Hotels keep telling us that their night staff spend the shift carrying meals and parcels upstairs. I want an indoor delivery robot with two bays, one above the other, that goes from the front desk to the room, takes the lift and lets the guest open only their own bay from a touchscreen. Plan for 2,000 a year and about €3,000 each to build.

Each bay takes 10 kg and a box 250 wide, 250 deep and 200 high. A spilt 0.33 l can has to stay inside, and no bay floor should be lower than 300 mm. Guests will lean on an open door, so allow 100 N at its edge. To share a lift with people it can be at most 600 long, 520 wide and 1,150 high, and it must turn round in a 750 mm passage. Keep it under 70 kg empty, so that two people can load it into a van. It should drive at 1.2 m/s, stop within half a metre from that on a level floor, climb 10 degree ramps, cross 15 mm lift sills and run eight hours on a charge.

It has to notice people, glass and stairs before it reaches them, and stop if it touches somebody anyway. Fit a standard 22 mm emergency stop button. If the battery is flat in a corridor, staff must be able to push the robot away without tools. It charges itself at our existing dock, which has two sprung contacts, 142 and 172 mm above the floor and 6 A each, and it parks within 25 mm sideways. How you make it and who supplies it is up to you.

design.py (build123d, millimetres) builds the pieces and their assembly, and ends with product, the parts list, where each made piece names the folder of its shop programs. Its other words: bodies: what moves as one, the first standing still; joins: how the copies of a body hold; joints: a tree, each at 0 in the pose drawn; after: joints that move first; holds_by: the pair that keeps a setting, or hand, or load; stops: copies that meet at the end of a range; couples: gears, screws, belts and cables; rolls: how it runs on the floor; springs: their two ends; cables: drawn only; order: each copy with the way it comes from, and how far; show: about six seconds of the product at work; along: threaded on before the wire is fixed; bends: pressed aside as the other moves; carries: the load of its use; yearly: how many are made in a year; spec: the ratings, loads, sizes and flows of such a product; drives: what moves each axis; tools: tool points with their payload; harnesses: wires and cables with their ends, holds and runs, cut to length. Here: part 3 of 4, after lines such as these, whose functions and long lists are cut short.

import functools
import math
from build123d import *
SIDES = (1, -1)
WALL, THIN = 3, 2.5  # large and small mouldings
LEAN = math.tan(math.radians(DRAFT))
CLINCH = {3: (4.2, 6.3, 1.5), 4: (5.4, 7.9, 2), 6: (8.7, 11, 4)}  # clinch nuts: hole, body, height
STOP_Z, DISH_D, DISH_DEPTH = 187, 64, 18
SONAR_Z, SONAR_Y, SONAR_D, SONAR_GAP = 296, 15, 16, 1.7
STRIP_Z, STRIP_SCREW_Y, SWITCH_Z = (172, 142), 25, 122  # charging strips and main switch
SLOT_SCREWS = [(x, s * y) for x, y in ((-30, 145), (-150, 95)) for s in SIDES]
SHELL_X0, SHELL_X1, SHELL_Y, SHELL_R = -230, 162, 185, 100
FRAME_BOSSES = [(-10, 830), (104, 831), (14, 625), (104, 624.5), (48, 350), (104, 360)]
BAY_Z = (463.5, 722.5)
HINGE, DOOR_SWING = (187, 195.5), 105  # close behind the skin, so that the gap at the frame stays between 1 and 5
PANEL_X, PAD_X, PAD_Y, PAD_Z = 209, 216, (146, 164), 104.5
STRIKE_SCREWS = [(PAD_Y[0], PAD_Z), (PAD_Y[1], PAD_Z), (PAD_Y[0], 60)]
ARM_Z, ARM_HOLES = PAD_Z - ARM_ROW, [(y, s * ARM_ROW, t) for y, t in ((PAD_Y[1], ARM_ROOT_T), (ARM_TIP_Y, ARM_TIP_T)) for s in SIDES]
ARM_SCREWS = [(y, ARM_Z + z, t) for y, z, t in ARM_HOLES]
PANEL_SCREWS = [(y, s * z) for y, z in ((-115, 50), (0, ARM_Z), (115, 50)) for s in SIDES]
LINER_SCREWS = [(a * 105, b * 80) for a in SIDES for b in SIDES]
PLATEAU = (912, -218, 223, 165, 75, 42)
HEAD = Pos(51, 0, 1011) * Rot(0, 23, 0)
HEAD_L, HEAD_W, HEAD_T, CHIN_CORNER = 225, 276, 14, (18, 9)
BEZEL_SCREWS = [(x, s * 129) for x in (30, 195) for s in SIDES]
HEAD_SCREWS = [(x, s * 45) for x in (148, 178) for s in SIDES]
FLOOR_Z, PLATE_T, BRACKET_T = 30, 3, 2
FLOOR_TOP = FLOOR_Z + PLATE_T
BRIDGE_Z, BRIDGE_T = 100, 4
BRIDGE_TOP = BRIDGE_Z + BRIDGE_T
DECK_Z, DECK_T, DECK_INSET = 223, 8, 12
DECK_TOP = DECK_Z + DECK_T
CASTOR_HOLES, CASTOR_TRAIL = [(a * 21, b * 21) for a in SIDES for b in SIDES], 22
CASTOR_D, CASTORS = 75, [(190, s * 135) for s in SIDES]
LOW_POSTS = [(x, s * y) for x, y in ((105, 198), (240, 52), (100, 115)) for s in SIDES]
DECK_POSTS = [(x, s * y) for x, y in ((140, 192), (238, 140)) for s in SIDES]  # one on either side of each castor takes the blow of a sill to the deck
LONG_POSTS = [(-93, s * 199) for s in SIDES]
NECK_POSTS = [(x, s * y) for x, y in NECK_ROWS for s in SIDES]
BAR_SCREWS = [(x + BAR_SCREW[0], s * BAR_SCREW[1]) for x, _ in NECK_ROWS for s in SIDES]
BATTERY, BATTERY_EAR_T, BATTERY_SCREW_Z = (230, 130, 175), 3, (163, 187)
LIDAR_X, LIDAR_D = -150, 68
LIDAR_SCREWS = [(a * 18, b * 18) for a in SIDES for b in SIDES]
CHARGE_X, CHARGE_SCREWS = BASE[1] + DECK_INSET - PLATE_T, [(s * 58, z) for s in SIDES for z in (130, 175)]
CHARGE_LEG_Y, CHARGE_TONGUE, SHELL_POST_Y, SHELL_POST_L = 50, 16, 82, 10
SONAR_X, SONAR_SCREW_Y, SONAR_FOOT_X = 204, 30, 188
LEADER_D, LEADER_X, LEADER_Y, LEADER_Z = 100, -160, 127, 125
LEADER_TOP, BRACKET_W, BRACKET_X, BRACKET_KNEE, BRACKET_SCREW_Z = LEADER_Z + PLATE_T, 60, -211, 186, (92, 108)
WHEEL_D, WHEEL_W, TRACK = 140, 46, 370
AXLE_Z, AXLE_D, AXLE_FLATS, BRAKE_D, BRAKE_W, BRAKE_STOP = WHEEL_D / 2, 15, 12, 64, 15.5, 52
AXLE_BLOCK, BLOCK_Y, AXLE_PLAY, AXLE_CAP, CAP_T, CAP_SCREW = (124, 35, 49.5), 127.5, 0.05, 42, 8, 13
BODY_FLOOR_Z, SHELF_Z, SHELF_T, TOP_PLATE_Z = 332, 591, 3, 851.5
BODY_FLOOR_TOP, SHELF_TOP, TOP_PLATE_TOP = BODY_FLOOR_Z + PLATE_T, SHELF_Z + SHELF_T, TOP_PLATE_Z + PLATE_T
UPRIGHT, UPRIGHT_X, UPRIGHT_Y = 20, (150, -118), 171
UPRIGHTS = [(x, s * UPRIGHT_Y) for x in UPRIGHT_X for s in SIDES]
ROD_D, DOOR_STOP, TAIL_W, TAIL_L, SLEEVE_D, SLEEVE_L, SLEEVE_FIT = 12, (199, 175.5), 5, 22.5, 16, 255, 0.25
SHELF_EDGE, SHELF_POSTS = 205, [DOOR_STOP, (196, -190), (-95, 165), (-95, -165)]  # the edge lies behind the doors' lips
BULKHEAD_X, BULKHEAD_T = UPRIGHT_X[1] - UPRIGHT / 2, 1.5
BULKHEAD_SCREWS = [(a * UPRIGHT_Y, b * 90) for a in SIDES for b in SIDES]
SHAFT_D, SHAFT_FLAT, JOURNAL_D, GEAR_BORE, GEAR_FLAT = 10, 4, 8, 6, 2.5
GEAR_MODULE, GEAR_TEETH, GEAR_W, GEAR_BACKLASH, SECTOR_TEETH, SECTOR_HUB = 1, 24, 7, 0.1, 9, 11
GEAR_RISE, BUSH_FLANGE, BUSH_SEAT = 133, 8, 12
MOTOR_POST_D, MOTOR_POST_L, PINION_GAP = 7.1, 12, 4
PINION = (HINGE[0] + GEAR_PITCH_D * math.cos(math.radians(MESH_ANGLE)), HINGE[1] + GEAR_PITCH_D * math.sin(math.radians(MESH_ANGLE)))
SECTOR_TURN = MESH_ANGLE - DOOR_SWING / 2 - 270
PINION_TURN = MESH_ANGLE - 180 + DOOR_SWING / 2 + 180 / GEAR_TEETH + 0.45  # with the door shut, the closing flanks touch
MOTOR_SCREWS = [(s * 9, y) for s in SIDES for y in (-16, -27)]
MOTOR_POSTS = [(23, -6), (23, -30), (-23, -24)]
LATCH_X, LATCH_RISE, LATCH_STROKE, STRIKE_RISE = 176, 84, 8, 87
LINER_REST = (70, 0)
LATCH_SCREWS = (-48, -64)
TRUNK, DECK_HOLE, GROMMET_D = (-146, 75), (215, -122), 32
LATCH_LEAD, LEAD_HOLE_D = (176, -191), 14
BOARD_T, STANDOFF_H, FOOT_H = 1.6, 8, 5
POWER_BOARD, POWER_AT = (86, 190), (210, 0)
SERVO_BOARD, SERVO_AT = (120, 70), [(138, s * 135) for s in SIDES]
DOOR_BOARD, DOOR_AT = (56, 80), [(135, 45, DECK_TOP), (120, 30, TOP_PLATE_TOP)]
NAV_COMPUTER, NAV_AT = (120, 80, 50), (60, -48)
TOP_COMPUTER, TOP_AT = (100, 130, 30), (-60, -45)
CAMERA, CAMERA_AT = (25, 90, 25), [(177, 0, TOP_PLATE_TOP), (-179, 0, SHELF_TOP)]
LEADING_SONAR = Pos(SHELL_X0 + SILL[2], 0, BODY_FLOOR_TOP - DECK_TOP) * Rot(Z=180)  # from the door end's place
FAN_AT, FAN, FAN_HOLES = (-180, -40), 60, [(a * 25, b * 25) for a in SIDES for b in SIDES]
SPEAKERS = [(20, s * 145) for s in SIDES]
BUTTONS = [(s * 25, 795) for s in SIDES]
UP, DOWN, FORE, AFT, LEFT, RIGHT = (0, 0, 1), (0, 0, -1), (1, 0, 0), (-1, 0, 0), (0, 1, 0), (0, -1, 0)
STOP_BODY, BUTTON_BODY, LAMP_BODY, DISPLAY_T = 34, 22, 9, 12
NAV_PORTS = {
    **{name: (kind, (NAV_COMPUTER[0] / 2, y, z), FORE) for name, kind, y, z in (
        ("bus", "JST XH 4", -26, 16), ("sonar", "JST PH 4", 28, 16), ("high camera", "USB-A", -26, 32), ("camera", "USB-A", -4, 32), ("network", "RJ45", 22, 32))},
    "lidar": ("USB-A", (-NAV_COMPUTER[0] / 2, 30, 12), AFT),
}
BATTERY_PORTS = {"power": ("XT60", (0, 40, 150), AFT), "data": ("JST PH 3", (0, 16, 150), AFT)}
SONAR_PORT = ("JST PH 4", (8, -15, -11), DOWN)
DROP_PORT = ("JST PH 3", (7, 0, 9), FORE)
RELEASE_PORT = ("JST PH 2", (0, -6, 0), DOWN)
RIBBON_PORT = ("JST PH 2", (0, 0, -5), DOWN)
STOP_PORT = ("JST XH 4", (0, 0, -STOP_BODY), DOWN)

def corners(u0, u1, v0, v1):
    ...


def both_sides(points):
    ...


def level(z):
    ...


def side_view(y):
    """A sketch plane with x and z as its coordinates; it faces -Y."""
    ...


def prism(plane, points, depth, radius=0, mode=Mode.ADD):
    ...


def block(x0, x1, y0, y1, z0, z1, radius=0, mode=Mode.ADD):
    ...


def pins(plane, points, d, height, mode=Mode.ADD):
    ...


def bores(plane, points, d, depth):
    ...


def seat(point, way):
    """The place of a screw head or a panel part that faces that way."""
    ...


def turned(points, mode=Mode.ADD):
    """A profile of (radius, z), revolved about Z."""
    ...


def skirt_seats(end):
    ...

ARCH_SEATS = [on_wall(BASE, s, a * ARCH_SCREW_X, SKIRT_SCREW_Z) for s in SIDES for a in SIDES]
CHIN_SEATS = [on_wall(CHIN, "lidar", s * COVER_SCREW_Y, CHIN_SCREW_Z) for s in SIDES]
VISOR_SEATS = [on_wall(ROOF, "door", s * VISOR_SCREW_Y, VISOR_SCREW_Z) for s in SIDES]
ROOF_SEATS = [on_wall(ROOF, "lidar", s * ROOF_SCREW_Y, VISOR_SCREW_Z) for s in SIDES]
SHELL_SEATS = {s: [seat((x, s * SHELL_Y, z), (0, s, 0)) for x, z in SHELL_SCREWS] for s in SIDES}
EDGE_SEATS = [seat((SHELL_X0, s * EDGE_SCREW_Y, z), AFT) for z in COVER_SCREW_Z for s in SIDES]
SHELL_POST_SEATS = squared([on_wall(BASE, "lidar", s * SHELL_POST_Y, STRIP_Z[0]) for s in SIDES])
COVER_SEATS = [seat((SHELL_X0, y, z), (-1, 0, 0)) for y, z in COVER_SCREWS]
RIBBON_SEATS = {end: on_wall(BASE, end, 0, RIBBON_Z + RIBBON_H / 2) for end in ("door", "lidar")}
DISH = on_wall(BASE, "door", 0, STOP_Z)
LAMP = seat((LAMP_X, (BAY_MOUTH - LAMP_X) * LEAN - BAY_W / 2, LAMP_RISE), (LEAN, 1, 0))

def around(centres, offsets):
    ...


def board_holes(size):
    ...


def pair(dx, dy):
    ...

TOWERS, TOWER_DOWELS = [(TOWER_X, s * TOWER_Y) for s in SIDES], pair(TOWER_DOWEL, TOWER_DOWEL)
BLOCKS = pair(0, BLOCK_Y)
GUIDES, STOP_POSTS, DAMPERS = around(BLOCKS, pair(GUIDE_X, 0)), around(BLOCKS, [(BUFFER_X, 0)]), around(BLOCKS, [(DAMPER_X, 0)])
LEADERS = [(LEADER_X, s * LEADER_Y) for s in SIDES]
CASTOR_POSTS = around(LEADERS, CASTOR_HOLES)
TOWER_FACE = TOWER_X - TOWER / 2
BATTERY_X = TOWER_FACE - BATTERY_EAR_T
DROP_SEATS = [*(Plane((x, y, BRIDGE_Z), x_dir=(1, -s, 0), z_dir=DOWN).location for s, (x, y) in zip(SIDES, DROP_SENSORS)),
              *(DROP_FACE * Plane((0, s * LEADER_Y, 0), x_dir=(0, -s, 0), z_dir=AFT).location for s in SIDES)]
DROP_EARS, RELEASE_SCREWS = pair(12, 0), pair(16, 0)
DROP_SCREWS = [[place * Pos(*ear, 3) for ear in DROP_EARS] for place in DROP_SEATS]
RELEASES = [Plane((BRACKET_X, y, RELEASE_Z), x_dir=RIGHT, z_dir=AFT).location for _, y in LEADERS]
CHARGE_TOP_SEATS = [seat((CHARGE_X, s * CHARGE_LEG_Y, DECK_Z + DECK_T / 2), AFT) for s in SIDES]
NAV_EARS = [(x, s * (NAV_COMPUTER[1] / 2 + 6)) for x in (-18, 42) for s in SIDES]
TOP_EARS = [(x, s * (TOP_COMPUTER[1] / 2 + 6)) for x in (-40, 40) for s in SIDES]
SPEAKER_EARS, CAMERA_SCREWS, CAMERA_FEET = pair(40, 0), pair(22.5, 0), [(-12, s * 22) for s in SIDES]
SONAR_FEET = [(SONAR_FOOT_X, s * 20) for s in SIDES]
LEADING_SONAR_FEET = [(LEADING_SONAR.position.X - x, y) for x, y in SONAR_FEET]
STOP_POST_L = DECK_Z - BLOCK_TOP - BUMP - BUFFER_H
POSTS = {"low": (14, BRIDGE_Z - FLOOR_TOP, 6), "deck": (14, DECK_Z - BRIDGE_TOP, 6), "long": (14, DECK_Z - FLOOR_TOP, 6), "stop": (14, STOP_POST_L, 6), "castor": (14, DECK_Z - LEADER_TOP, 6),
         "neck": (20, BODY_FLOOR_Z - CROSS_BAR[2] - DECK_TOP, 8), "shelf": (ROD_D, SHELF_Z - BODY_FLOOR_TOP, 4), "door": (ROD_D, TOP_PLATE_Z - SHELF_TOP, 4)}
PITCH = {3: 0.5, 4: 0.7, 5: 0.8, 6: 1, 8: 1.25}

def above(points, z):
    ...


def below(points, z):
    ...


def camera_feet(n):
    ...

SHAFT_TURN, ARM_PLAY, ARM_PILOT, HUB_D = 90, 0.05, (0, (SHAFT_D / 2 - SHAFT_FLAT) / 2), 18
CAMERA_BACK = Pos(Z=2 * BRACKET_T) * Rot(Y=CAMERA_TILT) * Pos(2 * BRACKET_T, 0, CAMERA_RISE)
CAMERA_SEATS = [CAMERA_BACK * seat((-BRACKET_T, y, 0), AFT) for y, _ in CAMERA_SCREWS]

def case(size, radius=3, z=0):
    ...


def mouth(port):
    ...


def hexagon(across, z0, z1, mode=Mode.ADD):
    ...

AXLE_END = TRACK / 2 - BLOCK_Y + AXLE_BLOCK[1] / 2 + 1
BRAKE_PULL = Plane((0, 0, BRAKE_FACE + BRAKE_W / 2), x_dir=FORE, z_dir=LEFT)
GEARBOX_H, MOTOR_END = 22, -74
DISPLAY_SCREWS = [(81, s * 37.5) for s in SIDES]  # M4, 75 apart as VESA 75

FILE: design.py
def make_aerial():
    with BuildPart() as aerial:
        turned([(0, 0), (22, 0), (22, 10), (17, 15), (0, 15)])
    return aerial.part


def grommet(t, d=GROMMET_D):
    r, lip = d / 2, round(d / 16)
    with BuildPart() as rubber:
        turned([(r - 2, -2), (r + lip, -2), (r + lip, 0), (r, 0), (r, t), (r + 2, t), (r + 2, t + 2), (r - 2, t + 2)])
    return rubber.part


def make_tie_mount():
    with BuildPart() as mount:
        case((19, 19, 1.5), 2)
        case((9, 5, 5), 0)
        block(-2.5, 2.5, -3, 3, 1.5, 3.5, mode=Mode.SUBTRACT)
    return mount.part


def make_slot_nut():
    with BuildPart() as nut:
        prism(side_view(5), [(x, -z) for z, x in both_sides([(0.6, 2.9), (1.8, 2.9), (1.8, 5), (3.3, 5), (5, 3.3)])], 10)
        bores(Plane.XY, [(0, 0)], 4, -6)
    return nut.part


def clinch_nut(m):
    shank, d, h = CLINCH[m]
    with BuildPart() as nut:
        turned([(m / 2, -0.9), (shank / 2, -0.9), (shank / 2, 0), (d / 2, 0), (d / 2, h), (m / 2, h)])
    return nut.part


def make_standoff():
    with BuildPart() as standoff:
        hexagon(5, 0, STANDOFF_H)
        pins(Plane.XY, [(0, 0)], 3, -6)
        bores(level(STANDOFF_H), [(0, 0)], 3, -6.5)
    return standoff.part


def clinch_post(length):
    with BuildPart() as standoff:
        turned(corners(2, MOTOR_POST_D / 2, 0, length))
    return standoff.part


BUTTON_HEADS = {3: (5.7, 1.65, 2), 4: (7.6, 2.2, 2.5), 5: (9.5, 2.75, 3), 6: (10.5, 3.3, 4), 8: (14, 4.4, 5)}  # ISO 7380


@functools.cache
def screw(m, length):
    d, h, key = BUTTON_HEADS[m]
    with BuildPart() as part:
        turned([(0, -length), (0.39 * m, -length), (m / 2, 0.11 * m - length), (m / 2, 0), (d / 2, 0), (d / 2, 0.15 * h), (0.45 * d, 0.4 * h), (0.23 * d, h), (0, h)])
        hexagon(key, 0.4 * h, h, Mode.SUBTRACT)
    return part.part


def make_cap_screw():
    with BuildPart() as part:
        turned([(0, -25), (2.4, -25), (3, -24.4), (3, 0), (5, 0), (5, 5.4), (4.5, 6), (0, 6)])
        hexagon(5, 2.7, 6, Mode.SUBTRACT)
    return part.part


def make_tapping_screw():
    with BuildPart() as part:
        turned([(0, -13), (0.35, -13), (1.75, -10.2), (1.75, 0), (3.3, 0), (3.3, 1.7), (2.25, 2.9), (0, 2.9)])
        for a, b in ((1.7, 0.4), (0.4, 1.7)):
            block(-a, a, -b, b, 1.4, 3, mode=Mode.SUBTRACT)
    return part.part


def set_screw(length):
    with BuildPart() as part:
        turned([(0, -length), (1.55, -length), (2, 0.5 - length), (2, 0), (0, 0)])
        hexagon(2, -2, 0, Mode.SUBTRACT)
    return part.part


# ---------------------------------------------------------------- places

HANDS, LEVELS, ENDS = ("left", "right"), ("lower", "upper"), ("front", "rear")
VIEWS = (*ENDS, "high")
BAYS = [Pos(Z=z) for z in BAY_Z]
HUBS = [Plane((0, s * TRACK / 2, AXLE_Z), x_dir=(-s, 0, 0), z_dir=(0, s, 0)).location for s in SIDES]
CABLE_STOPS = [hub * BRAKE_PULL.offset(BRAKE_STOP).location for hub in HUBS]
SWIVELS = above(CASTORS, BRIDGE_Z) + above(LEADERS, LEADER_Z)
CASTOR_AXLES = [Pos(x + CASTOR_TRAIL, y, d / 2) * Rot(90, 0, 0) for d, spots in ((CASTOR_D, CASTORS), (LEADER_D, LEADERS)) for x, y in spots]
CASTOR_PARTS = [[f"{kind} {part}-{n}" for part in ("plate", "fork", "wheel")] for kind in ("Castor", "Leading castor") for n in (1, 2)]
PACK = Pos(BATTERY_X, 0, FLOOR_TOP)
CAMERA_BRACKETS = [Pos(at) * Rot(Z=turn) for at, turn in zip(CAMERA_AT, (0, 180))]
CAMERA_BRACKETS.append(CAMERA_BRACKETS[1] * Pos(Z=-SHELF_T) * Rot(X=180))
CAMERAS = [place * CAMERA_BACK * Rot(X=turn) for place, turn in zip(CAMERA_BRACKETS, (0, 0, 180))]
SONAR_ENDS = [Location(), LEADING_SONAR]
SONARS = [end * Pos(SONAR_X, 0, SONAR_Z) for end in SONAR_ENDS]
SHAFTS = [Pos(*HINGE, z) * Rot(Z=SHAFT_TURN) * Rot(turn, 0, 0) for z, turn in zip(BAY_Z, (180, 0))]
SECTORS = [Pos(*HINGE, z) * Rot(Z=SECTOR_TURN) for z in (BAY_Z[0] - GEAR_RISE - GEAR_W, BAY_Z[1] + GEAR_RISE)]
MOTOR_FACES = (BODY_FLOOR_TOP - MOTOR_POST_L - PLATE_T, TOP_PLATE_Z + MOTOR_POST_L + PLATE_T)
DOOR_MOTORS = [Pos(*PINION, z) * Rot(0, turn, 0) for z, turn in zip(MOTOR_FACES, (180, 0))]
PINIONS = [Pos(*PINION, z) * Rot(Z=PINION_TURN) * Rot(0, turn, 0) for z, turn in zip(MOTOR_FACES, (180, 0))]
LATCHES = [Pos(LATCH_X, -UPRIGHT_Y, z + LATCH_RISE) for z in BAY_Z]
BUTTON_SEATS = [seat((SHELL_X0, y, z), AFT) for y, z in BUTTONS]
TERMINALS = [seat((CHARGE_X - WALL, 0, z), FORE) for z in STRIP_Z]
STOP = DISH * Pos(Z=-DISH_DEPTH)
BOARD_SPOTS = {
    "base boards": above(around([POWER_AT], board_holes(POWER_BOARD)) + around(SERVO_AT, board_holes(SERVO_BOARD)), BRIDGE_TOP),
    **{f"{name} board": above(around([at], board_holes(DOOR_BOARD)), at[2]) for name, at in zip(LEVELS, DOOR_AT)},
}


def in_slot(x, y, z, way):
    """A place on an upright's face, with the slot along its own Y."""
    return Plane((x + way * UPRIGHT / 2, y, z), x_dir=(0, 1, 0), z_dir=(way, 0, 0)).location


def lifted(places, by):
    return [place * Pos(Z=by) for place in places]


def behind(places, depth):
    """Nuts on the far side of what the screws at these places pass."""
    return [place * Rot(180, 0, 0) for place in lifted(places, -depth)]


SONAR_SCREWS = [[end * seat((SONAR_X + 3, s * SONAR_SCREW_Y, SONAR_Z), FORE) for s in SIDES] for end in SONAR_ENDS]
SLOT_NUTS = {
    **{f"{name} bulkhead": [in_slot(UPRIGHT_X[1], y, z + dz, -1) for y, dz in BULKHEAD_SCREWS] for name, z in zip(LEVELS, BAY_Z)},
    **{f"{name} latch": [in_slot(UPRIGHT_X[0], -UPRIGHT_Y, z + LATCH_RISE + dz, 1) for dz in LATCH_SCREWS] for name, z in zip(LEVELS, BAY_Z)},
}

# Tie mounts, by the copy that they stick to: (point, way that the face looks, way that the bundle runs)
BULKHEAD_BACK, POST_FRONT = BULKHEAD_X - BULKHEAD_T, UPRIGHT_X[0] + UPRIGHT / 2
TIES = {
    "Front bridge-1": {f"{hand} {name}": ((x, s * y, z), face, along) for name, x, y, z, face, along in (("motor", 92, 84, BRIDGE_TOP, UP, FORE), ("drop", 243, 72, BRIDGE_Z, DOWN, LEFT))
                       for hand, s in zip(HANDS, SIDES)},
    "Floor plate-1": {"front floor": ((222, -8, FLOOR_TOP), UP, AFT)},
    "Deck-1": {"deck": ((178, -95, DECK_TOP), UP, LEFT), "lidar": ((-92, 0, DECK_TOP), UP, FORE), "left 0": ((155, 100, DECK_Z), DOWN, FORE),
               **{f"{hand} {n}": ((x, s * 105, DECK_Z), DOWN, FORE) for hand, s in zip(HANDS, SIDES) for n, x in enumerate((85, -22), 1)},
               "right 3": ((-90, -105, DECK_Z), DOWN, FORE), "across": ((-115, -20, DECK_Z), DOWN, LEFT), **{f"{hand} corner": ((*at, DECK_Z), DOWN, FORE) for hand, at in zip(HANDS, LEADERS)}},
    "Right castor bracket-1": {"rear ribbon": ((-190, -80, LEADER_TOP), UP, LEFT)},
    "Charging plate-1": {"charger": ((CHARGE_X + PLATE_T, -CHARGE_LEG_Y, 196), FORE, UP)},
    "Sonar bracket-1": {"sonar": ((SONAR_X, -20, 256), FORE, UP)},
    "Body floor-1": {"floor latch": ((172, -125, BODY_FLOOR_Z), DOWN, RIGHT), "neck 1": ((60, 0, BODY_FLOOR_Z), DOWN, AFT), "neck 2": ((-100, 20, BODY_FLOOR_Z), DOWN, AFT)},
    **{f"Bulkhead-{n}": {f"{name} {k}": ((BULKHEAD_BACK, TRUNK[1], z + dz), AFT, UP) for k, dz in enumerate((-35, 80), 1)} for n, (name, z) in enumerate(zip(LEVELS, BAY_Z), 1)},
    "Upright-2": {"lower latch": ((POST_FRONT, -UPRIGHT_Y, BAY_Z[0] - 65), FORE, UP)},
    "Latch-2": {"upper latch": ((LATCH_X, -UPRIGHT_Y - 11, BAY_Z[1] + LATCH_RISE - 16), RIGHT, DOWN)},
    "Top plate-1": {"top 1": ((-70, 105, TOP_PLATE_TOP), UP, FORE), "top 2": ((50, 50, TOP_PLATE_TOP), UP, FORE),
                    "top latch": ((172, -125, TOP_PLATE_TOP), UP, RIGHT), "camera": ((90, -45, TOP_PLATE_TOP), UP, AFT)},
}

# Small parts, by the job that they do; what is pressed or stuck on, by the copy that takes it.
# Machine screws, set screws and studs, but for the charging terminals, carry a thread-locking patch, which their names leave out
SMALL = {
    "Screw M3x6": {
        **{job: lifted(places, STANDOFF_H + BOARD_T) for job, places in BOARD_SPOTS.items()},
        "terminals": lifted(TERMINALS, STANDOFF_H),
        **{f"{end} camera": [bracket * place for place in CAMERA_SEATS] for end, bracket in zip(VIEWS, CAMERA_BRACKETS)},
    },
    "Screw M3x8": {
        "strips": [seat((CHARGE_X, s * STRIP_SCREW_Y, z), FORE) for z in STRIP_Z for s in SIDES],
        **{f"{end} sonar": places for end, places in zip(ENDS, SONAR_SCREWS)},
        "speakers": above(around(SPEAKERS, SPEAKER_EARS), TOP_PLATE_TOP + 3),
        "front drop sensors": DROP_SCREWS[0] + DROP_SCREWS[1],
        **{f"{hand} drop sensor": places for hand, places in zip(HANDS, DROP_SCREWS[2:])},
        **{f"{name} motor": [motor * place for place in below(MOTOR_SCREWS, -PLATE_T)] for name, motor in zip(LEVELS, DOOR_MOTORS)},
    },
    "Screw M3x12": {"lidar": below(around([(LIDAR_X, 0)], LIDAR_SCREWS), DECK_Z)},
    "Screw M4x6": {f"{name} bulkhead": lifted(SLOT_NUTS[f"{name} bulkhead"], BULKHEAD_T) for name in LEVELS},

    "Screw M4x8": {
        "charging panel": [seat((CHARGE_X - WALL, y, z), AFT) for y, z in CHARGE_SCREWS],
        "front camera": above(camera_feet(0), TOP_PLATE_TOP + BRACKET_T),
        "front sonar": above(SONAR_FEET, DECK_TOP + BRACKET_T),
        "rear sonar": above(LEADING_SONAR_FEET, BODY_FLOOR_TOP + BRACKET_T),
        **{f"{hand} release": [release * place for place in below(RELEASE_SCREWS, -PLATE_T)] for hand, release in zip(HANDS, RELEASES)},
        **{f"{name} latch": lifted(SLOT_NUTS[f"{name} latch"], 3) for name in LEVELS},
        **{f"{hand} side": SHELL_SEATS[SIDES[n]] + EDGE_SEATS[n::2] for n, hand in enumerate(HANDS)},
        "roof": ROOF_SEATS,
        "display": [HEAD * place for place in below(DISPLAY_SCREWS, -DISPLAY_T - BRACKET_T)],
        "rear cover": COVER_SEATS,
        "chin": CHIN_SEATS,
        "front shell": skirt_seats("door"),
        "rear shell": skirt_seats("lidar") + SHELL_POST_SEATS,
        "wheel covers": ARCH_SEATS,
    },
    "Screw M4x10": {
        "head": below(HEAD_SCREWS, PLATEAU[0] - WALL),
        "slot liner": above(SLOT_SCREWS, DECK_TOP + THIN),
        "charging plate": CHARGE_TOP_SEATS,
        "shelf feet": below(SHELF_POSTS, BODY_FLOOR_Z),
        "shelf": above(SHELF_POSTS[1:], SHELF_TOP),
        "door post": above([DOOR_STOP], TOP_PLATE_TOP),
        "navigation computer": above(around([NAV_AT], NAV_EARS), DECK_TOP + FOOT_H),
        "screen computer": above(around([TOP_AT], TOP_EARS), TOP_PLATE_TOP + FOOT_H),
        **{f"{name} drive": way(around([PINION], MOTOR_POSTS), z) for name, way, z in zip(LEVELS, (below, above), MOTOR_FACES)},
    },
    "Screw M4x12": {"leading cameras": above(camera_feet(1), SHELF_TOP + BRACKET_T), "visor": lifted(VISOR_SEATS, WALL)},
    "Nut M4": {"leading cameras": below(camera_feet(1), SHELF_Z - BRACKET_T)},
    "Nut M6": {"dampers": above(DAMPERS, DECK_TOP)},
    "Screw M4x20": {"fan": above(around([FAN_AT], FAN_HOLES), TOP_PLATE_TOP + 15)},
    "Screw M5x12": {"upright feet": below(UPRIGHTS, BODY_FLOOR_Z), "upright heads": above(UPRIGHTS, TOP_PLATE_TOP)},
    "Screw M6x12": {"castors": below(around(CASTORS, CASTOR_HOLES), BRIDGE_Z - 4)},
    "Screw M6x16": {
        **{f"{hand} castor": below(around([at], CASTOR_HOLES), LEADER_Z - 4) for hand, at in zip(HANDS, LEADERS)},
        **{f"{hand} bracket": [seat((TOWER_FACE - PLATE_T, y, z), AFT) for z in BRACKET_SCREW_Z] for hand, (_, y) in zip(HANDS, TOWERS)},
        "post feet": below(LOW_POSTS + LONG_POSTS, FLOOR_Z),
        "low post heads": above(LOW_POSTS, BRIDGE_TOP),
        "front posts": below(DECK_POSTS, BRIDGE_Z),
        "stop posts": above(STOP_POSTS, DECK_TOP),
        "deck": above(DECK_POSTS + LONG_POSTS + CASTOR_POSTS, DECK_TOP),
        "body": above(BAR_SCREWS, BODY_FLOOR_TOP),
        "battery": [seat((BATTERY_X, y, z), AFT) for _, y in TOWERS for z in BATTERY_SCREW_Z],
    },
    "Cap screw": {f"{hand} cap": below(around([at], pair(CAP_SCREW, 0)), AXLE_Z - AXLE_FLATS / 2 - CAP_T) for hand, at in zip(HANDS, BLOCKS)},
    "Screw M8x20": {"neck feet": below(NECK_POSTS, DECK_Z), "tower feet": below(TOWERS, FLOOR_Z), "guide feet": below(GUIDES, FLOOR_Z)},
    "Screw M8x25": {"neck heads": above(NECK_POSTS, BODY_FLOOR_Z), "tower heads": above(TOWERS + GUIDES, DECK_TOP)},
    "Dowel": {f"Tower-{n}": below(around([at], TOWER_DOWELS), FLOOR_TOP) for n, at in enumerate(TOWERS, 1)},
    "Tapping screw": {
        **{f"{name} liner": [seat((BULKHEAD_X - BULKHEAD_T, y, z + dz), AFT) for y, dz in LINER_SCREWS] for name, z in zip(LEVELS, BAY_Z)},
        **{f"{name} arms": [seat((PAD_X - t, y, z + s * dz), AFT) for y, dz, t in ARM_SCREWS for s in SIDES] + [seat((PAD_X - PLATE_T, -y, z + dz), AFT) for y, dz in STRIKE_SCREWS]
           for name, z in zip(LEVELS, BAY_Z)},
        **{f"{name} panel": [seat((PANEL_X - WALL, y, z + dz), AFT) for y, dz in PANEL_SCREWS] for name, z in zip(LEVELS, BAY_Z)},
        **{f"{hand} frame": [seat((x, s * (SHELL_Y - WALL), z), (0, -s, 0)) for x, z in FRAME_BOSSES] for hand, s in zip(HANDS, SIDES)},
        "bezel": [HEAD * place for place in below(BEZEL_SCREWS, -HEAD_T - THIN)],
    },
    "Set screw": {name: [seat((HINGE[0], HINGE[1] - SHAFT_FLAT - 5, z + s * ARM_Z), RIGHT) for s in SIDES] for name, z in zip(LEVELS, BAY_Z)},
    "Slot nut": SLOT_NUTS,
    "Standoff": {**BOARD_SPOTS, "terminals": TERMINALS},
    "Tie mount": {host: [Plane(at, x_dir=along, z_dir=face).location for at, face, along in some.values()] for host, some in TIES.items()},
    "Motor post": {"Body floor-1": below(around([PINION], MOTOR_POSTS), BODY_FLOOR_TOP), "Top plate-1": above(around([PINION], MOTOR_POSTS), TOP_PLATE_Z)},
    "Shell post": {"Charging plate-1": [seat((CHARGE_X + PLATE_T, s * SHELL_POST_Y, STRIP_Z[0]), AFT) for s in SIDES]},
    "Clinch nut M3": {
        **{f"Sonar bracket-{n}": behind(places, 3 + BRACKET_T) for n, places in enumerate(SONAR_SCREWS, 1)},
        "Top plate-1": below(around(DOOR_AT[1:], board_holes(DOOR_BOARD)) + around(SPEAKERS, SPEAKER_EARS), TOP_PLATE_Z),
    },
    "Clinch nut M4": {
        "Floor plate-1": behind(skirt_seats("door") + skirt_seats("lidar") + ARCH_SEATS, WALL + PLATE_T),
        "Charging plate-1": [seat((CHARGE_X + PLATE_T, y, z), FORE) for y, z in CHARGE_SCREWS],
        "Body floor-1": behind(SHELL_SEATS[1][3:] + SHELL_SEATS[-1][3:] + CHIN_SEATS + COVER_SEATS[:1], WALL + PLATE_T) + below(LEADING_SONAR_FEET, BODY_FLOOR_Z),
        "Shelf-1": behind(COVER_SEATS[1:3] + EDGE_SEATS[:2], WALL + SHELF_T),
        "Top plate-1": behind(SHELL_SEATS[1][:3] + SHELL_SEATS[-1][:3] + VISOR_SEATS + ROOF_SEATS + COVER_SEATS[3:] + EDGE_SEATS[2:], WALL + PLATE_T)
        + below(around([FAN_AT], FAN_HOLES) + around([TOP_AT], TOP_EARS) + camera_feet(0), TOP_PLATE_Z),
        "Screen bracket-1": above(HEAD_SCREWS, PLATEAU[0] + THIN + BRACKET_T),
    },
    "Clinch nut M6": {"Front bridge-1": above(around(CASTORS, CASTOR_HOLES), BRIDGE_TOP)},
    "Liner rest": {"Body floor-1": above([LINER_REST], BODY_FLOOR_TOP), "Shelf-1": above([LINER_REST], SHELF_TOP)},
    "Buffer": {"wheels": below(STOP_POSTS, DECK_Z - STOP_POST_L)},
}
CLINCHED = ["Clinch nut M3", "Clinch nut M4", "Clinch nut M6", "Motor post", "Shell post"]


def spread(places, shape):
    return [place * shape for place in places]


def small(piece, shape):
    return spread([place for places in SMALL[piece].values() for place in places], shape)


def names(piece, *numbers):
    return [f"{piece}-{n}" for n in numbers]


def copies(piece, job):
    jobs = list(SMALL[piece])
    first = 1 + sum(len(SMALL[piece][j]) for j in jobs[:jobs.index(job)])
    return names(piece, *range(first, first + len(SMALL[piece][job])))


# ---------------------------------------------------------------- order of assembly

def put(what, way=None, travel=40, **more):
    step = {"put": [what] if isinstance(what, str) else what, **more}
    return {**step, "from": list(way), "travel": travel} if way else step


def fit(piece, job):
    """Small parts go in along their own axes."""
    ways = {}
    for name, place in zip(copies(piece, job), SMALL[piece][job]):
        ways.setdefault(tuple(round(v, 5) + 0.0 for v in place.z_axis.direction), []).append(name)
    return [put(some, way, 35) for way, some in ways.items()]


def clinched(plate):
    return [put(plate), *(step for piece in CLINCHED if plate in SMALL[piece] for step in fit(piece, plate))]


def group(name, steps, way, travel):
    return [{"group": name, "steps": steps}, put(f"@{name}", way, travel)]


def castor_module(n):
    hand = HANDS[n - 1]
    bracket = f"{hand.title()} castor bracket-1"
    corner = [
        put(bracket), put([f"Release housing-{n}", f"Release knob-{n}"], AFT), *fit("Screw M4x8", f"{hand} release"),
        put(f"Leading drop sensor-{n}", tuple(DROP_SEATS[n + 1].z_axis.direction)), *fit("Screw M3x8", f"{hand} drop sensor"), *(fit("Tie mount", bracket) if bracket in TIES else []),
        put(names("Castor post", *range(4 * n - 3, 4 * n + 1)), UP), put(CASTOR_PARTS[n + 1], DOWN), *fit("Screw M6x16", f"{hand} castor"),
    ]
    return group(f"{hand} tower", [put(f"Tower-{n}"), *fit("Dowel", f"Tower-{n}"), *group(f"{hand} corner", corner, AFT, 40), *fit("Screw M6x16", f"{hand} bracket")], UP, 150)


def suspension(n):
    hand, both = HANDS[n - 1], (2 * n - 1, 2 * n)
    slider = [put(f"Axle block-{n}"), put(names("Ball bush", *both), DOWN, 80), put(names("Circlip", *both), DOWN), put(names("Circlip", *(k + 4 for k in both)), UP), put([f"Damper-{n}", f"Damper rod-{n}"], UP)]
    return [put(names("Droop ring", *both), UP, 200), *group(f"{hand} slider", slider, UP, 200), put(names("Spring washer", *both), UP, 120), put(names("Wheel spring", *both), UP, 120)]


def drive_wheel(n):
    return [put([f"Hub stator-{n}", f"Hub rotor-{n}", f"Tyre-{n}", f"Brake pull-{n}"], DOWN, 130), put(f"Axle cap-{n}", DOWN), *fit("Cap screw", f"{HANDS[n - 1]} cap")]


def camera(n, way=UP):
    end = VIEWS[n - 1]
    steps = [put(f"Camera bracket-{n}"), put(f"Depth camera-{n}", tuple(CAMERAS[n - 1].x_axis.direction)), *fit("Screw M3x6", f"{end} camera")]
    return group(f"{end} camera", steps, way, 60)


def sonar(n):
    job = f"{ENDS[n - 1]} sonar"
    return [*group(job, clinched(f"Sonar bracket-{n}"), UP, 40), *fit("Screw M4x8", job), put(f"Sonar-{n}", (FORE, AFT)[n - 1]), *fit("Screw M3x8", job)]


def door_drive(n):
    name, way = LEVELS[n - 1], (DOWN, UP)[n - 1]
    inward = (0, 0, -way[2])
    steps = [put([f"Door motor-{n}", f"Door motor shaft-{n}"]), put(f"Motor plate-{n}", inward), *fit("Screw M3x8", f"{name} motor"), put(f"Door gear-{n}", inward)]
    return [put(f"Door sector-{n}", way), *group(f"{name} door drive", steps, way, 50), *fit("Screw M4x10", f"{name} drive")]


def bay(n):
    name = LEVELS[n - 1]
    hinge = [put(f"Door shaft-{n}"), put(f"Hinge arm-{2 * n - 1}", UP, 70), put(f"Hinge arm-{2 * n}", DOWN, 70), *fit("Set screw", name)]
    leaf = [
        put(f"Door skin-{n}"), *group(f"{name} hinge", hinge, AFT, 70), put(f"Strike-{n}", AFT, 70), *fit("Tapping screw", f"{name} arms"),
        put(f"Door panel-{n}", AFT, 70), *fit("Tapping screw", f"{name} panel"), *([put("Door strip-1", FORE)] if name == "upper" else []),
    ]
    tub = [put(f"Bay liner-{n}"), put(f"Bay lamp-{n}", (LEAN, 1, 0)), put(f"Bay sill-{n}", FORE), put(f"Door seal-{n}", FORE)]
    return [
        put(f"Bulkhead-{n}", UP, 520), *fit("Screw M4x6", f"{name} bulkhead"), *fit("Tie mount", f"Bulkhead-{n}"),
        *group(f"{name} tub", tub, UP, 520), *fit("Tapping screw", f"{name} liner"),
        put([f"Latch-{n}", f"Latch bolt-{n}"], (0, -1, 0), 60), *fit("Screw M4x8", f"{name} latch"), *fit("Tie mount", ("Upright-2", "Latch-2")[n - 1]),
        put(f"Stop sleeve-{n}", UP, 280), *group(f"{name} door", leaf, UP, 540),
    ]


def side(hand, s):
    steps = [put(f"{hand.title()} side frame-1"), put(f"{hand.title()} side shell-1", (0, -s, 0)), *fit("Tapping screw", f"{hand} frame")]
    return [*group(f"{hand} side", steps, (0, s, 0), 180), *fit("Screw M4x8", f"{hand} side")]


def assembly_order():
    front_bridge = [
        *clinched("Front bridge-1"), put(names("Deck post", 1, 2, 3, 4), UP), *fit("Screw M6x16", "front posts"), put(names("Drop sensor", 1, 2), DOWN), *fit("Screw M3x8", "front drop sensors"),
        *fit("Tie mount", "Front bridge-1"), *(put(castor, DOWN) for castor in CASTOR_PARTS[:2]), *fit("Screw M6x12", "castors"),
    ]
    panel = [
        put("Charging panel-1"), put(["Charging strip-1", "Charging strip-2", "Main switch-1"], AFT),
        *fit("Screw M3x8", "strips"), *fit("Standoff", "terminals"), *fit("Screw M3x6", "terminals"),
    ]
    charger = [*clinched("Charging plate-1"), *fit("Tie mount", "Charging plate-1"), *group("charging panel", panel, AFT, 50), *fit("Screw M4x8", "charging panel")]
    deck = [
        put("Deck-1"), put(names("Stop post", 1, 2), DOWN), *fit("Screw M6x16", "stop posts"), *fit("Buffer", "wheels"), put("Deck grommet-1", UP), *fit("Tie mount", "Deck-1"),
        put("Lidar-1", UP), *fit("Screw M3x12", "lidar"), *sonar(1), *fit("Tie mount", "Sonar bracket-1"),
        put("Navigation computer-1", UP, 80), *fit("Screw M4x10", "navigation computer"), *fit("Standoff", "lower board"), put("Door board-1", UP), *fit("Screw M3x6", "lower board"),
        put(names("Neck post", 1, 2, 3, 4), UP), *fit("Screw M8x20", "neck feet"),
    ]
    shelf = [*clinched("Shelf-1"), *fit("Liner rest", "Shelf-1"), put(["Middle bush-1", "Grommet-2"], UP),
             *camera(2), *camera(3, DOWN), *fit("Screw M4x12", "leading cameras"), *fit("Nut M4", "leading cameras")]
    top = [*clinched("Top plate-1"), put("End bush-2", DOWN), put(["Grommet-3", "Lead grommet-2"], UP), *camera(1), *fit("Screw M4x8", "front camera"), *fit("Tie mount", "Top plate-1")]
    heights = sorted((place.position.Z, name) for job, places in SLOT_NUTS.items() for name, place in zip(copies("Slot nut", job), places))
    body = [
        *clinched("Body floor-1"), put(["End bush-1", "Grommet-1", "Lead grommet-1"], UP), *fit("Tie mount", "Body floor-1"), *fit("Liner rest", "Body floor-1"), put("Drip lip-1", FORE, 70), *sonar(2),
        put([*names("Upright", 1, 2, 3, 4), *names("Shelf post", 1, 2, 3, 4)], UP), *fit("Screw M5x12", "upright feet"), *fit("Screw M4x10", "shelf feet"), put("Stud-1", UP),
        *(put([name for z, name in heights if z == height], UP, 520) for height in sorted({z for z, _ in heights})),
        *bay(1), *group("shelf", shelf, UP, 300), *fit("Screw M4x10", "shelf"), put("Door post-1", UP),
        *bay(2), *group("top plate", top, UP, 60), *fit("Screw M5x12", "upright heads"), *fit("Screw M4x10", "door post"), *door_drive(1), *door_drive(2),
        put(["Screen computer-1", "Fan-1", "Speaker-1", "Speaker-2", "Aerial-1"], UP), *fit("Screw M4x10", "screen computer"), *fit("Screw M4x20", "fan"), *fit("Screw M3x8", "speakers"),
        *fit("Standoff", "upper board"), put("Door board-2", UP), *fit("Screw M3x6", "upper board"),
    ]
    head = [
        put("Bezel-1"), put(["Cover glass-1", "Display-1"], tuple(HEAD.z_axis.direction)),
        *group("screen bracket", clinched("Screen bracket-1"), tuple(-HEAD.z_axis.direction), 40), *fit("Screw M4x8", "display"),
        put("Head back-1", tuple(-HEAD.z_axis.direction), 90), *fit("Tapping screw", "bezel"),
    ]
    roof = [put("Roof-1"), put(["Roof rail-1", "Roof rail-2", "Head neck-1"], UP), *group("head", head, UP, 60), *fit("Screw M4x10", "head")]
    cover = [put("Rear cover-1"), put(names("Push button", 1, 2), AFT), put(names("Button nut", 1, 2), FORE)]
    outward = DISH.z_axis.direction
    front_shell = [put("Front base shell-1"), put("Button dish-1", tuple(outward)), put("Stop button-1", tuple(outward), 70), put("Stop nut-1", tuple(-outward)), put("Front ribbon-1", FORE, 180)]
    return [
        *clinched("Floor plate-1"), *fit("Tie mount", "Floor plate-1"), *castor_module(1), *castor_module(2), *fit("Screw M8x20", "tower feet"),
        put(names("Guide rod", 1, 2, 3, 4), UP), *fit("Screw M8x20", "guide feet"), *suspension(1), *suspension(2), *drive_wheel(1), *drive_wheel(2),
        put([*names("Low post", *range(1, 7)), *names("Long post", 1, 2)], UP, 150), *fit("Screw M6x16", "post feet"), *group("front bridge", front_bridge, UP, 160), *fit("Screw M6x16", "low post heads"),
        *fit("Standoff", "base boards"), put(["Power board-1", "Servo board-1", "Servo board-2"], UP, 130), *fit("Screw M3x6", "base boards"),
        *group("deck", deck, UP, 90), *fit("Screw M6x16", "deck"), *fit("Screw M8x25", "tower heads"), *fit("Nut M6", "dampers"), put("Slot liner-1", UP, 110), *fit("Screw M4x10", "slot liner"),
        put(names("Cross bar", 1, 2), UP), *fit("Screw M8x25", "neck heads"), *group("body", body, UP, 120), *fit("Screw M6x16", "body"),
        *side("left", 1), *side("right", -1), *group("roof", roof, UP, 80), *fit("Screw M4x8", "roof"), put("Visor-1", FORE, 50), *fit("Screw M4x12", "visor"),
        *group("rear cover", cover, AFT, 60), *fit("Screw M4x8", "rear cover"), put("Chin-1", AFT, 290), *fit("Screw M4x8", "chin"),
        put("Battery-1", AFT, 420), *fit("Screw M6x16", "battery"), {"group": "charger", "steps": charger}, put("@charger", path=[(0, 0, 5), (-60, 0, 0)]), *fit("Screw M4x10", "charging plate"),
        *group("rear shell", [put("Rear base shell-1"), put("Rear ribbon-1", AFT, 150)], AFT, 350), *fit("Screw M4x8", "rear shell"),
        *group("front shell", front_shell, FORE, 200), *fit("Screw M4x8", "front shell"),
        *(put(f"Wheel cover-{n}", path=[(0, s * 12.3 * LEAN, -12.3), (0, s * 40, 0)]) for n, s in enumerate(SIDES, 1)), *fit("Screw M4x8", "wheel covers"),
        *(put(f"Edge trim-{n}", (0, s, 0)) for n, s in enumerate(SIDES, 1)), put("Front bumper-1", FORE, 180), put("Rear bumper-1", AFT, 150),
    ]


def bought(what, finish, grams, material=None, threads=()):
    return {"bought": what, "finish": finish, "grams": grams, **({"material": material} if material else {}), **({"threads": list(threads)} if threads else {})}


def threads(points, d, z0, z1, male=False):
    return [{"male": male, "d": d, "pitch": PITCH.get(d, 1), "from": [x, y, z0], "to": [x, y, z1]} for x, y in points]


WHITE, ORANGE = "#f1f0ec plastic", "#d2541c plastic"
MADE = [
    ("ABS", WHITE, ["Rear base shell", "Front base shell", "Wheel cover", "Button dish", "Chin", "Left side frame", "Right side frame", "Roof", "Bezel", "Head back", "Door skin"]),
    ("ABS", ORANGE, ["Left side shell", "Right side shell", "Rear cover"]),
    ("ABS", "#f2a93b plastic", ["Roof rail"]),
    ("ABS", "#c9cacc plastic", ["Door panel", "Bay liner", "Bay sill"]),
    ("ABS", "black plastic", ["Slot liner", "Head neck"]),
    ("ABS V0", "black plastic", ["Charging panel"]),
    ("acrylic", "#4a4950 plastic", ["Visor", "Door strip"]),  # smoked, clear to infrared
    ("rubber EPDM", "#121a3e rubber", ["Front bumper"]),
    ("rubber EPDM", "black rubber", ["Rear bumper", "Edge trim", "Door seal"]),
    ("rubber EPDM", "#f1f0ec rubber", ["Drip lip"]),
    ("TPU", "black rubber", ["Stop sleeve"]),
    ("spring steel", "blackened steel", ["Wheel spring"]),
    ("mild steel S235", "zinc steel", ["Floor plate", "Front bridge", "Charging plate", "Axle cap", "Motor plate", "Left castor bracket", "Right castor bracket"]),
    ("mild steel S235", "black paint", ["Body floor"]),
    ("steel DC01", "zinc steel", ["Camera bracket", "Sonar bracket", "Strike", "Screen bracket"]),
    ("free-cutting steel 11SMnPb30", "zinc steel", [f"{name.title()} post" for name in POSTS]),
    ("stainless steel 303", "stainless steel", ["Door shaft"]),
    ("steel C45", "blackened steel", ["Door gear", "Door sector"]),
    ("aluminium 6061-T6", "aluminium", ["Axle block", "Tower", "Cross bar"]),
    ("aluminium 6063-T6", "aluminium", ["Upright", "Hinge arm"]),
    ("aluminium 5052-H32", "aluminium", ["Deck", "Shelf", "Top plate", "Bulkhead"]),
    ("acetal (POM)", "white plastic", ["End bush", "Middle bush"]),
    ("brass C360", "nickel", ["Charging strip"]),
    ("FR4", "green", ["Power board", "Servo board", "Door board"]),
]
HUB_MOTOR = "5.5 inch hub servo motor 24 V 150 W, direct drive, Hall sensors, 1024-line encoder, spring-applied brake 6 N m with cable release, sealed ball bearings"
CASTOR = "swivel castor 75 mm, plate 56 x 56, ball race, 60 kg"
LEADER = "swivel castor 100 mm, plate 56 x 56, ball race, 70 kg"
DAMPER = "oil damper 15 x 40 stroke, M6 studs, 3 N s/mm in compression with relief at 300 N, free return"
RELEASE = "rotary Bowden cable control, quarter turn with two detents, 8 mm pull, with 1 NC switch 24 V 2 A"
GEARMOTOR = "geared DC motor 24 V 10 W, 500:1, with worm stage, slip clutch and Hall encoder"
SOLENOID = "solenoid bolt 24 V 8 W, spring return, with door-shut switch"
TOUCHSCREEN = "10.1 inch touch display 5 V 5 W, USB-C"
CENTRE = [(0, 0)]


# ---------------------------------------------------------------- wiring
# Rails: battery 25.6 V, fused at 30 A in the pack. Each wheel's VMOT (6.3 A, 15 A at peak) has its own 15 A fuse and 16 A relay, K1 and K2.
#   The main switch (7 A) feeds +24V (3 A) for the base, BODY (3 A) for the door boards' logic, lamps and screen computer, and DOORS (2.5 A) for door motors and bolts.
#   Each board makes its own 3.3 V; USB ports give 5 V.
#   One contact of the stop button, and the switches of both release knobs, break COIL, which holds K1 and K2 and, through K3, gives RUN (0.9 A).
#   Without RUN the gate drivers are dead and both brakes close, unless their knobs hold them open. The button's other contact breaks DOORS.
#   The charging strips (6 A, fused at 10 A) reach the battery through an ideal diode, so they are dead off the dock.
# Hub motors, their Hall sensors and encoders, and brakes: servo boards J3, J4, J5 ("Left motor", "Right motor"); VMOT: "Left supply", "Right supply"; CAN and RUN: "Left bus", "Right bus".
# Door motors and Hall encoders: door boards J3 ("Lower door", "Upper door"); bolts, door-shut switches and lamps: J4 ("Lower latch", "Upper latch").
# Stop button: power board J10 ("Stop"). Release knobs: J15 ("Rear"). Bumper ribbons, watched through their end resistors, and drop sensors: J11 ("Front sensors"), J8 ("Rear").
# Sonar at the door end: J9 ("Deck"). Battery data: J12. Strips and main switch: "Charger", which unplugs from "Rear" and comes off with the charging plate.
# Lidar, leading sonar and both leading cameras: navigation computer. Other camera, display, keys, speakers, fan and aerial: screen computer.
# "Trunk" is laid in the body on the bench; it, "Lower door" and "Lower latch" unplug on the deck, and the body lifts off.

def port(copy, place, socket):
    plane = Plane(place * mouth(socket).location)
    return {"on": copy, "by": socket[0], "at": tuple(plane.origin), "out": tuple(plane.z_dir), "row": tuple(plane.x_dir)}


def plug(board, ref, **more):
    return {"board": board, "ref": ref, **more}


def lead(copy, at, out, by="lead", **more):
    return {"on": copy, "by": by, "at": tuple(at), "out": tuple(out), **more}


def ties(bundle, *which):
    """Ties round a bundle of that diameter, on the mounts of those names."""
    mounts = {name: (copy, *spot) for host, some in TIES.items() for copy, (name, spot) in zip(copies("Tie mount", host), some.items())}
    return {name: {"tie": copy, "at": tuple(Vector(at) + Vector(face) * (5.2 + bundle / 2)), "along": along} for name, (copy, at, face, along) in mounts.items() if name in which}


def cores(size, amps, text):
    """Wires of one size; text: "net colour, net colour"."""
    return [(net, f"{size} {colour}", amps) for net, colour in map(str.split, text.split(","))]


def link(a, b, wires, first_a=1, first_b=1):
    return [[net, f"{a}.{first_a + k}", f"{b}.{first_b + k}", size, amps] for k, (net, size, amps) in enumerate(wires)]


def bus(amps):
    return cores("AWG22", amps, "+24V red, GND black") + cores("AWG26 twisted", 0.05, "CANH yellow, CANL green")


def ready_made(kind, d, a="a", b="b", amps=0.5):
    return {"kind": kind, "d": d, "from": a, "to": b, "amps": amps}


def simple(name, after, a, b, way, wires=(), cable=None, cover=None, holds=None):
    """A harness with two ends."""
    return {"name": name, "after": after, "ends": {"a": a, "b": b}, "holds": holds or {}, "runs": [{"via": ["a", *way, "b"], **({"cover": cover} if cover else {})}],
            **({"cables": [cable]} if cable else {"wires": link("a", "b", wires)})}


ECHO_WIRES = cores("AWG26", 0.02, "+3V3 red, PING white, ECHO blue, GND black")
POWER, ON_DECK = "Power board-1", {"after": "@body"}
NAV, TOP = ("Navigation computer-1", Pos(*NAV_AT, DECK_TOP)), ("Screen computer-1", Pos(*TOP_AT, TOP_PLATE_TOP))


def sensor_wires(end, *numbers):
    drops = (wire for k, n in enumerate(numbers) for wire in link("sense", f"drop {n}", cores("AWG26", 0.02, f"+3V3 red, DROP_{n} white, GND black"), 1 + 3 * k))
    return [*drops, *link("sense", "ribbon", cores("AWG26", 0.01, f"BUMP_{end} blue, GND black"), 7)]


def sensor_ends(ref, end, face, *numbers):
    return {"sense": plug(POWER, ref), "ribbon": port(f"{end} ribbon-1", RIBBON_SEATS[face], RIBBON_PORT), **{f"drop {n}": port(f"Drop sensor-{n}" if n < 3 else f"Leading drop sensor-{n - 2}", DROP_SEATS[n - 1], DROP_PORT) for n in numbers}}


def drive_wiring(n, after):
    hand, s, servo = HANDS[n - 1], SIDES[n - 1], f"Servo board-{n}"
    axle, tie = (0, s * (TRACK / 2 - AXLE_END), AXLE_Z), f"{hand} motor"
    sensors = cores("AWG26 silicone", 0.05, "+5V red, GND black, ENC_A white, ENC_B grey, ENC_Z orange, HALL_U yellow, HALL_V green, HALL_W blue, NTC brown")
    return [
        {"name": f"{hand.title()} motor", "after": after,
         "ends": {"motor": lead(f"Hub stator-{n}", axle, (0, -s, 0), pitch=0.6), "phases": plug(servo, "J3"), "sensors": plug(servo, "J4"), "brake": plug(servo, "J5")}, "holds": ties(9, tie),
         "runs": [["motor", 170, (2, s * 86, 100), (35, s * 84, 138), tie], [tie, 130, (128, s * 92, 135), (138, s * 116, 168), "phases"],
                  [tie, 130, (140, s * 92, 128), (154, s * 122, 146), "sensors"], [tie, 140 - 10 * s, (150, s * 90, 128), (165, s * 122 - 6, 146), "brake"]],
         "wires": [*link("motor", "phases", cores("AWG14 silicone", 15, "U yellow, V green, W blue")), *link("motor", "sensors", sensors, 4),
                   *link("motor", "brake", cores("AWG24 silicone", 0.4, "RUN violet, GND black"), 13)]},
        simple(f"{hand.title()} supply", after, plug(POWER, f"J{n + 1}", keyed="label"), plug(servo, "J1"), [(105, 90)[n - 1], (187, s * 108 + 5, 175)], cores("AWG14 silicone", 15, f"GND black, VMOT_{n}>VMOT red")),
        simple(f"{hand.title()} bus", after, plug(POWER, f"J{n + 3}"), plug(servo, "J2"), [(90, 105)[n - 1], (212, s * 118 - 5, 152)], bus(0.1) + cores("AWG22", 0.45, "RUN violet"), cover="twisted"),
    ]


def base_wiring(after):
    stop = cores("AWG22", 1, "+24V red, ARMED orange") + cores("AWG22", 2, "DOOR_FEED brown, DOORS blue")
    charge, switch = cores("AWG16 silicone", 6, "CHARGE red, GND black"), cores("AWG18 silicone", 6, "SWITCH brown, ON red")
    coupling = {"by": "Mini-Fit 2x2", "at": (-172, -82, 211), "row": LEFT}
    terminals = {name: lead(copy, place.position, RIGHT, "ring M3", row=FORE) for name, copy, place in zip(("plus", "minus"), copies("Screw M3x6", "terminals"), lifted(TERMINALS, STANDOFF_H))}
    return [
        {"name": "Battery", "after": after,
         "ends": {**{name: port("Battery-1", PACK, socket) for name, socket in BATTERY_PORTS.items()}, "inlet": plug(POWER, "J1"), "serial": plug(POWER, "J12", keyed="yellow housing")},
         "holds": ties(9.5, "left 0", "left 1", "left 2"),
         "runs": [["power", 175, (-112, 62, 192), (-98, 104, 208), "left 2"], ["data", 215, (-118, 45, 196), (-100, 106, 212), "left 2"], {"via": ["left 2", 110, "left 1", 73, "left 0"], "cover": "braid"},
                  ["left 0", 175, (190, 72, 208), (186, 25, 195), "inlet"], ["left 0", 155, (205, 92, 205), (238, 76, 165), "serial"]],
         "wires": link("power", "inlet", cores("AWG12 silicone", 30, "GND black, VBAT red")) + link("data", "serial", cores("AWG26 twisted", 0.05, "BMS_A yellow, BMS_B green, GND black"))},
        {"name": "Stop", "after": after, "ends": {"a": plug(POWER, "J10"), "b": {**port("Stop button-1", STOP, STOP_PORT), "keyed": "red housing"}}, "runs": [["a", 135, (222, 42, 160), (198, 20, 182), "b"]],
         "wires": link("a", "b", stop[:2]) + link("a", "b", stop[2:], 5, 3)},
        {"name": "Front sensors", "after": after, "ends": sensor_ends("J11", "Front", "door", 1, 2),
         "holds": {**ties(2.5, "front floor", "left drop", "right drop"), "nose": {"at": (258, 14, 88), "along": DOWN}},
         "runs": [["sense", 80, (255, 19, 138), (262, 15, 110), "nose"], ["nose", 80, (250, -6, 50), "front floor"], ["front floor", 150, (190, -12, 62), (225, -4, 75), "ribbon"],
                  *(["nose", 85 - 15 * s, (255, s * 50, 80), f"{hand} drop", 105, (248, s * 140, 92), f"drop {n}"] for n, (hand, s) in enumerate(zip(HANDS, SIDES), 1))],
         "wires": sensor_wires("FRONT", 1, 2)},
        {"name": "Rear", "after": after,
         "ends": {"charge": plug(POWER, "J13"), "switch": plug(POWER, "J14"), "release": plug(POWER, "J15"), **sensor_ends("J8", "Rear", "lidar", 3, 4), "plate": {**coupling, "out": FORE, "mates": "Charger.plug"},
                  **{f"knob {n}": {**port(f"Release housing-{n}", place, RELEASE_PORT), "keyed": "red housing"} for n, place in enumerate(RELEASES, 1)}},
         "holds": {**ties(8, "right 1", "right 2", "right 3"), **ties(3.5, "across", "left corner", "right corner"), **ties(2.5, "rear ribbon"), "fore": {"at": (180, -62, 205), "along": (-0.7, -0.6, 0.3)}},
         "runs": [["charge", 135, (205, -10, 165), "fore"], *([end, 110, "fore"] for end in ("switch", "release", "sense")),
                  {"via": ["fore", 112, "right 1", 110, "right 2", 70, "right 3"], "cover": "braid"}, ["right 3", 105, "plate"],
                  ["right 3", 80, (-122, -124, 215), "right corner"], ["right 3", 105, (-114, -85, 215), "across", 190, (-115, 100, 217), (-130, 125, 217), "left corner"],
                  ["right corner", 135, (-197, -120, 195), (-198, -104, 150), "rear ribbon", 190, (-198, -48, 110), (-195, -35, 60), (-180, -12, 55), "ribbon"],
                  *([f"{hand} corner", 120, (-200, s * 118, 214), (-214, s * 88, 204), f"drop {n}"] for n, (hand, s) in enumerate(zip(HANDS, SIDES), 3)),
                  *([f"{hand} corner", 130, (-185, s * 130, 200), (-168, s * 135, 160), f"knob {n}"] for n, (hand, s) in enumerate(zip(HANDS, SIDES), 1))],
         "wires": [*link("charge", "plate", charge), *link("switch", "plate", switch[:1], 1, 3), *link("switch", "plate", switch[1:], 3, 4),
                   *link("release", "knob 1", cores("AWG24", 1, "ARMED orange, LINK violet")), *link("release", "knob 2", cores("AWG24", 1, "LINK violet, COIL brown"), 4), *sensor_wires("REAR", 3, 4)]},
        {"name": "Charger", "after": copies("Screw M4x8", "charging panel")[0],
         "ends": {"plug": {**coupling, "out": AFT, "mates": "Rear.plate", "after": "@charger"}, **terminals,
                  "main": lead("Main switch-1", (CHARGE_X - WALL + 17.1, 0, SWITCH_Z), FORE, "spade 4.8", row=LEFT, pitch=7)},
         "holds": ties(6.5, "charger"),
         "runs": [["plug", 75, (-212, -70, 212), "charger"], ["charger", 53, "plus"], ["charger", 80, "minus"], ["charger", 110, "main"]],
         "wires": [*link("plug", "plus", charge[:1]), *link("plug", "minus", charge[1:], 2), *link("plug", "main", switch, 3)]},
        {"name": "Deck", "after": after,
         "ends": {"body": plug(POWER, "J6"), "bus": plug(POWER, "J7", keyed="blue housing"), "echo": plug(POWER, "J9"), "door": plug("Door board-1", "J1"),
                  "nav": {**port(*NAV, NAV_PORTS["bus"]), "keyed": "blue housing"}, "eyes": port("Sonar-1", Pos(SONAR_X, 0, SONAR_Z), SONAR_PORT)},
         "holds": {**ties(5.5, "deck"), **ties(3, "sonar"), "under": {"at": (218, -105, 195), "along": (0, -0.6, 0.8)}},
         "runs": [*([end, 95, "under"] for end in ("body", "bus", "echo")), {"via": ["under", 120, (*DECK_HOLE, DECK_TOP), (195, -128, 252), "deck"], "cover": "braid"},
                  ["deck", 185, (160, -20, 262), (120, 22, 280), "door"], ["deck", 95, (168, -62, 246), (148, -76, 247), "nav"], ["deck", 100, (195, -58, 238), (212, -38, 238), "sonar", 30, "eyes"]],
         "wires": [*link("body", "door", cores("AWG22", 1, "BODY>+24V red") + bus(2.6)[1:] + cores("AWG22", 1.6, "DOORS orange")), *link("bus", "nav", bus(0.8)),
                   *link("echo", "eyes", ECHO_WIRES)]},
        simple("Lidar", after, lead("Lidar-1", (LIDAR_X + LIDAR_D / 2, 0, DECK_TOP + 7), FORE), port(*NAV, NAV_PORTS["lidar"]), [24, "lidar", 75], cable=ready_made("USB cable", 3.5), holds=ties(3.5, "lidar")),
    ]

def door_wiring(n, after):
    name, board, z = LEVELS[n - 1], f"Door board-{n}", BAY_Z[n - 1]
    lamp, tie = BAYS[n - 1] * LAMP * Pos(Z=-LAMP_BODY), f"{name} latch"
    motor = lead(f"Door motor-{n}", (DOOR_MOTORS[n - 1] * Pos(0, MOTOR_END, 13)).position, RIGHT, row=FORE, pitch=1.5)
    late = ON_DECK if name == "lower" else {}
    if name == "lower":
        motor_way = [150, (172, 70, 300), (150, 68, 285)]
        latch_way = [180, (150, -30, 300), "floor latch", 145, (175, -182, 318), (*LATCH_LEAD, BODY_FLOOR_Z)]
        to_latch, to_lamp = [115], 60
    else:
        motor_way = [95, (140, 64, 890), (176, 72, 882)]
        latch_way = [150, (135, -25, 890), "top latch", 150, (175, -176, 872), (*LATCH_LEAD, TOP_PLATE_Z)]
        to_latch, to_lamp = [75, (180, -183, 745)], 110
    return [
        simple(f"{name.title()} door", after, plug(board, "J3", **late), motor, motor_way, cores("AWG26", 0.45, "MOTOR_A red, +3V3 blue, HALL_A yellow, HALL_B green, GND black, MOTOR_B white")),
        {"name": f"{name.title()} latch", "after": after,
         "ends": {"board": plug(board, "J4", fitted_in_place=True, **late), "lamp": lead(f"Bay lamp-{n}", lamp.position, -lamp.z_axis.direction, row=FORE, pitch=2),
                  "latch": lead(f"Latch-{n}", (LATCH_X + 2, -UPRIGHT_Y, z + LATCH_RISE - 40), DOWN, row=FORE, pitch=1.5)},
         "holds": ties(3.5, tie, *latch_way), "runs": [{"via": ["board", *latch_way, tie], "cover": "sleeve"}, [tie, *to_latch, "latch"], [tie, to_lamp, "lamp"]],
         "wires": link("board", "latch", cores("AWG26", 0.35, "V24 red, BOLT blue, SHUT white, GND black")) + link("board", "lamp", cores("AWG26", 0.02, "LOGIC red, LAMP grey"), 5)},
    ]
